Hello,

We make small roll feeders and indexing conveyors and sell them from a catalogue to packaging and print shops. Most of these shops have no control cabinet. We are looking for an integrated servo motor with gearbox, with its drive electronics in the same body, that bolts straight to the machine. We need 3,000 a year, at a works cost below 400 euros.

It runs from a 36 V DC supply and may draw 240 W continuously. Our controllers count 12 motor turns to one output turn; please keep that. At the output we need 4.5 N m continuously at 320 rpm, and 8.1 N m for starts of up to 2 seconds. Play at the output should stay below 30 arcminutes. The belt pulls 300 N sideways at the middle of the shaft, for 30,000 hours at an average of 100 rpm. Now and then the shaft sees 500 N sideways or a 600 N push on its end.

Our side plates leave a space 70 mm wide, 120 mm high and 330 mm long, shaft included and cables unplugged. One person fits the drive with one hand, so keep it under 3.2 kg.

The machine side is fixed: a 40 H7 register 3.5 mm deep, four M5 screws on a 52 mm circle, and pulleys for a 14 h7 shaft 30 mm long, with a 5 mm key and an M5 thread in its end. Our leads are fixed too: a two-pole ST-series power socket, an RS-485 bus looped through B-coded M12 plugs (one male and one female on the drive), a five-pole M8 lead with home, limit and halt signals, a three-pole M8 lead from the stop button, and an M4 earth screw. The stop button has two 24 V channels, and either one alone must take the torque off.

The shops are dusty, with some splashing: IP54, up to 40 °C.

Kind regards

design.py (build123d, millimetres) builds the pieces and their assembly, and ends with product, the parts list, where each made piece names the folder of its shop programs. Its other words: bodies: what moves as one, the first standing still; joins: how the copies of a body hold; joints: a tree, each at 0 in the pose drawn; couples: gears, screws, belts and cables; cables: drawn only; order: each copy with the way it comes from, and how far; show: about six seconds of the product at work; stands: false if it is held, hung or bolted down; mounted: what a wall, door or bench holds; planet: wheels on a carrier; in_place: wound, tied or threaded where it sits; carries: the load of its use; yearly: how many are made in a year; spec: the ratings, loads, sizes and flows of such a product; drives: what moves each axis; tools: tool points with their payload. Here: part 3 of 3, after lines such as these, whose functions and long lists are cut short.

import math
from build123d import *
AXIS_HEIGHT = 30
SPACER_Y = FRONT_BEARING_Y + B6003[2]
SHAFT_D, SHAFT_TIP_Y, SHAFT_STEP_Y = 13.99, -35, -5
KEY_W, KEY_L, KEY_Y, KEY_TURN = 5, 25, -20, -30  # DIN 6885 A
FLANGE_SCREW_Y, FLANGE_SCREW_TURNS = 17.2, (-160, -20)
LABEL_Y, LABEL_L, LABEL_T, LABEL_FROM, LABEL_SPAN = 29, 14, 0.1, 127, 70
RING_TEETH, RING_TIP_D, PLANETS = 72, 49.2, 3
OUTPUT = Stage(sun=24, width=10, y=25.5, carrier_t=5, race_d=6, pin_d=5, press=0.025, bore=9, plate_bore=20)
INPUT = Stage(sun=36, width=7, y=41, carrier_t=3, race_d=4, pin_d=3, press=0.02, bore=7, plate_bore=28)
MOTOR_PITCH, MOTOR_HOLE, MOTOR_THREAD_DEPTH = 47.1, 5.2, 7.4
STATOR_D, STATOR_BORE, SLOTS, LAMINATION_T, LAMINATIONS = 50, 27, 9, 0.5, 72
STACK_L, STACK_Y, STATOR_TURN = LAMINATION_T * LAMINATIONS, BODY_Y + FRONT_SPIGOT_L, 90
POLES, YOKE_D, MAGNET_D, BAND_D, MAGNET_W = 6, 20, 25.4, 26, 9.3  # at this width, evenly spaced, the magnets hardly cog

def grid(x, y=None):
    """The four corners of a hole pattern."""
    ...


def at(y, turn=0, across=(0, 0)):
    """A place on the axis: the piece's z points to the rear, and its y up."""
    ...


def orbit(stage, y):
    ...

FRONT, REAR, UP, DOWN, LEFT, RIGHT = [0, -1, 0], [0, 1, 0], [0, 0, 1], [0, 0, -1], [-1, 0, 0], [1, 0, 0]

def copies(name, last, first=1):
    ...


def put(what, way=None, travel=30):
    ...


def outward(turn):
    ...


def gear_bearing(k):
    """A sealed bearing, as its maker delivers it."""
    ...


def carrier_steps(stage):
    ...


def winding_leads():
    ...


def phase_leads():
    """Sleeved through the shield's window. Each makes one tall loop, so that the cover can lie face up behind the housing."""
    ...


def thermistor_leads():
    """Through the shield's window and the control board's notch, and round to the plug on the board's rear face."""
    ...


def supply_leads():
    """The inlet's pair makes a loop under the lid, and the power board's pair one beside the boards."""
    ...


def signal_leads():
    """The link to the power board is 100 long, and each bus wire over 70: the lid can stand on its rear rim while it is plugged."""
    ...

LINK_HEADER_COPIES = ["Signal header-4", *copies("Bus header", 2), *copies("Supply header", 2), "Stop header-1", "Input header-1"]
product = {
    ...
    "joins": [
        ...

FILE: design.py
        ["Bore circlip-1", "Output flange-1", "snap"], ["Bore circlip-2", "Input flange-1", "snap"],
        *[[pin, seat, "press"] for pin in copies("Output pin", 3) for seat in ("Output shaft-1", "Output closing plate-1")],
        *[[pin, seat, "press"] for pin in copies("Input pin", 3) for seat in ("First carrier-1", "Input closing plate-1")],
        ["Second sun-1", "First carrier-1", "press"], ["First sun-1", "Clamp hub-1", "press"],
        ["Clamp collar-1", "Clamp hub-1", "clamp"], ["Clamp hub-1", "Rotor shaft-1", "clamp"], ["Collar pin-1", "Clamp collar-1", "press"],
        *[[f"Stator lamination-{k}", f"Stator lamination-{k + 1}", "glue"] for k in range(1, LAMINATIONS)],
        *[[piece, "Motor body-1", "press"] for piece in (*copies("Stator lamination", LAMINATIONS), "Stator dowel-1")],
        *[[shield, "Motor body-1", "glue"] for shield in ("Front shield-1", "Rear shield-1")],  # anaerobic flange sealant, for IP54
        ["End insulator-1", "Stator lamination-1", "glue"], ["End insulator-2", f"Stator lamination-{LAMINATIONS}", "glue"],
        *[[coil, end, "glue"] for coil in copies("Stator coil", SLOTS) for end in copies("End insulator", 2)],  # impregnating varnish
        ["Winding thermistor-1", "Stator coil-2", "glue"],
        *[[magnet, other, "glue"] for magnet in copies("Rotor magnet", POLES) for other in ("Rotor shaft-1", "Rotor band-1")],
        *[[ring, "Rotor shaft-1", "press"] for ring in ("Front motor bearing inner-1", "Rear motor bearing inner-1")],
        *[[ring, "Rotor shaft-1", "glue"] for ring in copies("Balance ring", 2)],
        ["Magnet holder-1", "Rotor shaft-1", "glue"], ["Encoder magnet-1", "Magnet holder-1", "glue"],
        ["Front panel-1", "Electronics housing-1", "glue"], ["Thermal pad-1", "Rear cover-1", "glue"],
        *[[pipe, "Connector lid-1", "glue"] for pipe in copies("Light pipe", 2)],  # silicone adhesive, which also seals them
        *[[part, "Control board-1", "solder"] for part in ("Encoder chip-1", "Processor-1", *copies("Signal header", 2), "Thermistor header-1")],
        *[[part, "Power board-1", "solder"] for part in (*copies("MOSFET", 6), *copies("Bulk capacitor", 2), "Signal header-3", "Phase header-1")],
        *[[part, "Connection board-1", "solder"] for part in LINK_HEADER_COPIES],
        *[[f"{kind} plug-{k + 1}", f"{kind} header-{k + 1}", "snap"]
          for kind, n in (("Signal", 4), ("Bus", 2), ("Supply", 2), ("Phase", 1), ("Stop", 1), ("Input", 1), ("Thermistor", 1)) for k in range(n)],
    ],
    "joints": [
        *[{"name": name, "type": "hinge", "on": "case", "moves": name, "at": list(at(y).position), "axis": REAR}
          for name, y in (("output", SPACER_Y), ("first carrier", INPUT.y), ("rotor", STACK_Y))],
        *[{"name": f"{name} planet {k}", "type": "hinge", "on": carrier, "moves": f"{name} planet {k}", "at": list(place.position), "axis": REAR}
          for name, stage, carrier in (("output", OUTPUT, "output"), ("input", INPUT, "first carrier"))
          for k, place in enumerate(orbit(stage, stage.y + stage.span / 2), 1)],
    ],

    "couples": [
        *[{"follows": f"output planet {k}", "drive": "output", "ratio": -RING_TEETH / OUTPUT.planet,
           "between": [f"Output planet-{k}", "Ring barrel-1"], "planet": True} for k in (1, 2, 3)],
        {"follows": "first carrier", "drive": "output", "ratio": OUTPUT.ratio, "between": ["Second sun-1", "Output planet-1"], "planet": True},
        *[{"follows": f"input planet {k}", "drive": "first carrier", "ratio": -RING_TEETH / INPUT.planet,
           "between": [f"Input planet-{k}", "Ring barrel-1"], "planet": True} for k in (1, 2, 3)],
        {"follows": "rotor", "drive": "first carrier", "ratio": INPUT.ratio, "between": ["First sun-1", "Input planet-1"], "planet": True},
    ],
    # 0.45 N m and 0.72 peak at the rotor, x 12 x 0.94; 4300 rpm / 12 at 36 V
    "drives": [{"joint": "output", "by": ["Stator coil-1", "Rotor magnet-1"], "rated": 5.1, "peak": 8.1, "speed": 2150, "brake": False}],
    "tools": [{"on": "Output shaft-1", "at": [0, KEY_Y, AXIS_HEIGHT], "payload_kg": 34}],  # the rating is 340 N across the shaft
    # Rails: 24 to 36 V, 5 A (6.6 A at rated torque and full speed, 10.7 A at the peak) from the power inlet,
    #   by the red and blue AWG 16 pair and 15 A plugs to the connection board (12 A fuse, surge diode), and on to the power board.
    #   12 V, 0.3 A from the power board's converter goes by the first grey link to the control board, and comes back switched for the gate drivers.
    #   3.3 V is made on each board for its own logic (0.1 A each).
    #   5 V, 0.4 A from the connection board's converter feeds the bus transceiver, which makes its own isolated 5 V.
    # Motor: 6.4 A, 10 A peak from six 80 V MOSFETs, by three AWG 16 leads and a 12 A plug. There is no brake and no fan.
    #   Each phase is three coils in series, joined on the front side; the star point is on the rear side.
    #   The ratings hold with the magnets at 100 C; an I2t limit on the measured current allows the peak for 3 s.
    #   The thermistor on the lowest coil goes by two white leads to the control board; the processor cuts the current at 130 C or if a lead breaks.
    # Braking: from 41 V the processor turns what comes back into heat in the winding (40 W, the rotor's own 2.6 J in 0.1 s), and holds the rail to 45 V;
    #   the surge diode starts at 48 V. Large inertias and hanging loads need a braking-resistor controller on the supply, set to 40 V.
    # Encoder: on the control board, facing the rotor's magnet. Current, supply voltage and temperature come from the power board by the first link.
    # Bus: four leads from each M12 to the connection board; from there the second link carries bus, address, inputs, both stop channels and the lamps.
    # Inputs: four of 24 V (home, two limits, halt) and their return, by five leads from the left M8 socket to the connection board.
    # Stop: the button's two 24 V channels and their return, by three leads from the right M8 socket. Channel A switches the gate drivers' 12 V,
    #   channel B their enable line; either alone takes the torque off, and encoder and bus stay alive. The processor can only read them.
    # Earth: from the terminal's bare seat by the lid's screws, on bare seats, to the housing, and by the steel sleeves to motor and cover.
    "cables": [*winding_leads(), *phase_leads(), *thermistor_leads(), *supply_leads(), *signal_leads()],
    # Screws go in with medium threadlocker: clamp 4.5 N m, motor and lock screws 2, adapter, flange and tie screws 1.2, housing and boards 0.5.
    #   The lid's screws go in dry, at 0.8.
    "order": [
        {"group": "stator", "steps": [
            put("Stator lamination-1"), *[put(sheet, REAR, 5) for sheet in copies("Stator lamination", LAMINATIONS, 2)],
            put("End insulator-1", FRONT, 10), put("End insulator-2", REAR, 10), {"put": copies("Stator coil", SLOTS), "in_place": "wound"},
            put("Winding thermistor-1", REAR, 10)]},
        {"group": "rotor", "steps": [
            put("Rotor shaft-1"), put("Balance ring-1", FRONT, 50),
            *[put(f"Rotor magnet-{k + 1}", outward(k * 360 / POLES), 15) for k in range(POLES)],
            put("Balance ring-2", REAR, 50), {"put": ["Rotor band-1"], "in_place": "wound"},
            put(["Front motor bearing inner-1", "Front motor bearing outer-1"], FRONT, 40)]},
        {"group": "control board", "steps": [
            put("Control board-1"), put("Encoder chip-1", FRONT), put(["Processor-1", *copies("Signal header", 2), "Thermistor header-1"], REAR)]},
        {"group": "power board", "steps": [
            put("Power board-1"), put(copies("MOSFET", 6), REAR), put([*copies("Bulk capacitor", 2), "Signal header-3", "Phase header-1"], FRONT)]},
        {"group": "cover", "steps": [
            put("Rear cover-1"), put("Thermal pad-1", FRONT), put("@power board", FRONT), put(copies("Board screw", 4), FRONT),
            put(["Signal plug-3", "Phase plug-1"], FRONT)]},
        {"group": "connection board", "steps": [
            put("Connection board-1"), put(LINK_HEADER_COPIES, UP)]},
        {"group": "housing", "steps": [
            put("Electronics housing-1"), put(copies("Socket O-ring", 2), REAR, 10),
            *[put([f"{socket} socket shell-1", f"{socket} socket insert-1"], REAR) for socket in ("Stop", "Input")]]},
        {"group": "lid", "steps": [
            put("Connector lid-1"), put(["Plug gasket-1", *copies("O-ring", 2), *copies("Light pipe", 2), "Earth washer-1"], UP, 35),
            put(["Power inlet-1", *copies("Power pin", 2)], UP), put([*copies("Inlet screw", 2), "Earth screw-1"], UP),
            put(["Bus in shell-1", "Bus in insert-1"], UP), put(["Bus out shell-1", "Bus out insert-1"], UP), put("Lid gasket-1", DOWN, 35)]},
        {"group": "output carrier", "steps": [put("Output shaft-1"), *carrier_steps("Output")]},
        {"group": "first carrier", "steps": [put("First carrier-1"), put("Second sun-1", FRONT), *carrier_steps("Input")]},
        *[gear_bearing(k) for k in (1, 2, 3)],
        {"group": "pinion", "steps": [put("Clamp hub-1"), put("First sun-1", FRONT)]},
        {"group": "collar", "steps": [put("Clamp collar-1"), put("Clamp screw-1", LEFT)]},
        {"group": "input end", "steps": [
            put("Input flange-1"), put("Lock pin-2", DOWN, 15), put("@bearing 3", REAR), put("Bore circlip-2", REAR), put("@pinion", FRONT, 40),
            put("Shaft circlip-2", REAR), put("@collar", REAR), put("Collar pin-1", DOWN)]},
        {"group": "motor", "steps": [
            put("Motor body-1"), put("Stator dowel-1", DOWN, 10), put("@stator", REAR, 55), put("Front shield-1", FRONT),
            put("Preload spring-1", REAR, 70), put("@rotor", REAR, 95), put("Rear shield-1", REAR, 45), put(copies("Tie screw", 4), FRONT, 70),
            put(["Rear motor bearing inner-1", "Rear motor bearing outer-1"], REAR), put("Retaining plate-1", REAR), put(copies("Board spacer", 4), REAR),
            put("Magnet holder-1", REAR), put("Encoder magnet-1", REAR), put(copies("Locating sleeve", 4), REAR), put("Housing gasket-1", REAR),
            put("@control board", REAR), put(copies("Spacer screw", 4), REAR), put([*copies("Signal plug", 2), "Thermistor plug-1"], REAR),
            put("@housing", REAR, 40), put(copies("Locating sleeve", 8, 5), REAR), put("Housing gasket-2", REAR),
            put("@cover", REAR, 50), put(copies("Housing screw", 4), REAR, 90),
            put("@connection board", UP, 40), put(copies("Board screw", 8, 5), UP, 40),
            put(["Signal plug-4", *copies("Bus plug", 2), *copies("Supply plug", 2), "Stop plug-1", "Input plug-1"], UP, 40),
            put("Front panel-1", FRONT, 10), put("@lid", UP, 40), put(copies("Lid screw", 4), UP)]},
        put("Output flange-1"), put("Lock pin-1", DOWN, 15), put("Bore circlip-1", FRONT), put("@bearing 2", REAR), put("@output carrier", REAR, 65),
        put("Bearing spacer-1", FRONT, 50), put("@bearing 1", FRONT, 50), put("Shim-1", FRONT, 40), put("Shaft circlip-1", FRONT, 40),
        put("Ring barrel-1", REAR, 40), *[put(f"Flange screw-{k}", outward(turn), 15) for k, turn in enumerate(FLANGE_SCREW_TURNS, 1)],
        # Both go in by hand, and are turned until their teeth drop into mesh
        put("@first carrier", REAR, 45), put("@input end", REAR), put("Lock screw-1", UP, 15),
        put("Adapter plate-1", REAR), put(copies("Adapter screw", 4), FRONT, 20), put("@motor", REAR),
        *[{"put": [f"Motor screw-{k}"], "path": [[0, 20, 0], [-x, 0, z]]} for k, (x, z) in enumerate(grid(MOTOR_PITCH), 1)],
        # The clamp screw is tightened through the adapter's side
        put("Access plug-1", LEFT, 10), put("Key-1", outward(KEY_TURN), 10),
        put("Label-1", outward(LABEL_FROM + LABEL_SPAN / 2), 15),
    ],
    "show": [{"move": {"output": 90}, "seconds": 0.8}, {"move": {"output": 180}, "seconds": 0.8},
             {"move": {"output": 720}, "seconds": 2.4, "steady": True}, {"move": {"output": 0}, "seconds": 2}],
    "carries": [{"on": ["Output shaft-1"], "newtons": 340}],
    "stands": False,
    "mounted": ["Output flange-1"],
    "spec": {
        "size": [60, 294, 107.5], "grams": 2800, "volts": 36, "watts": 240, "ip": 54,
        "mates": [["Output flange-1", "PCD 52"], ["Output shaft-1", "M5"]],
        "loads": [{"joint": "output", "newton_metres": 8.1},
                  {"on": "Output shaft-1", "newtons": 500, "way": DOWN, "at": [0, KEY_Y, AXIS_HEIGHT]},
                  {"on": "Output shaft-1", "newtons": 600, "way": REAR, "at": [0, SHAFT_TIP_Y, AXIS_HEIGHT]}],
    },
}
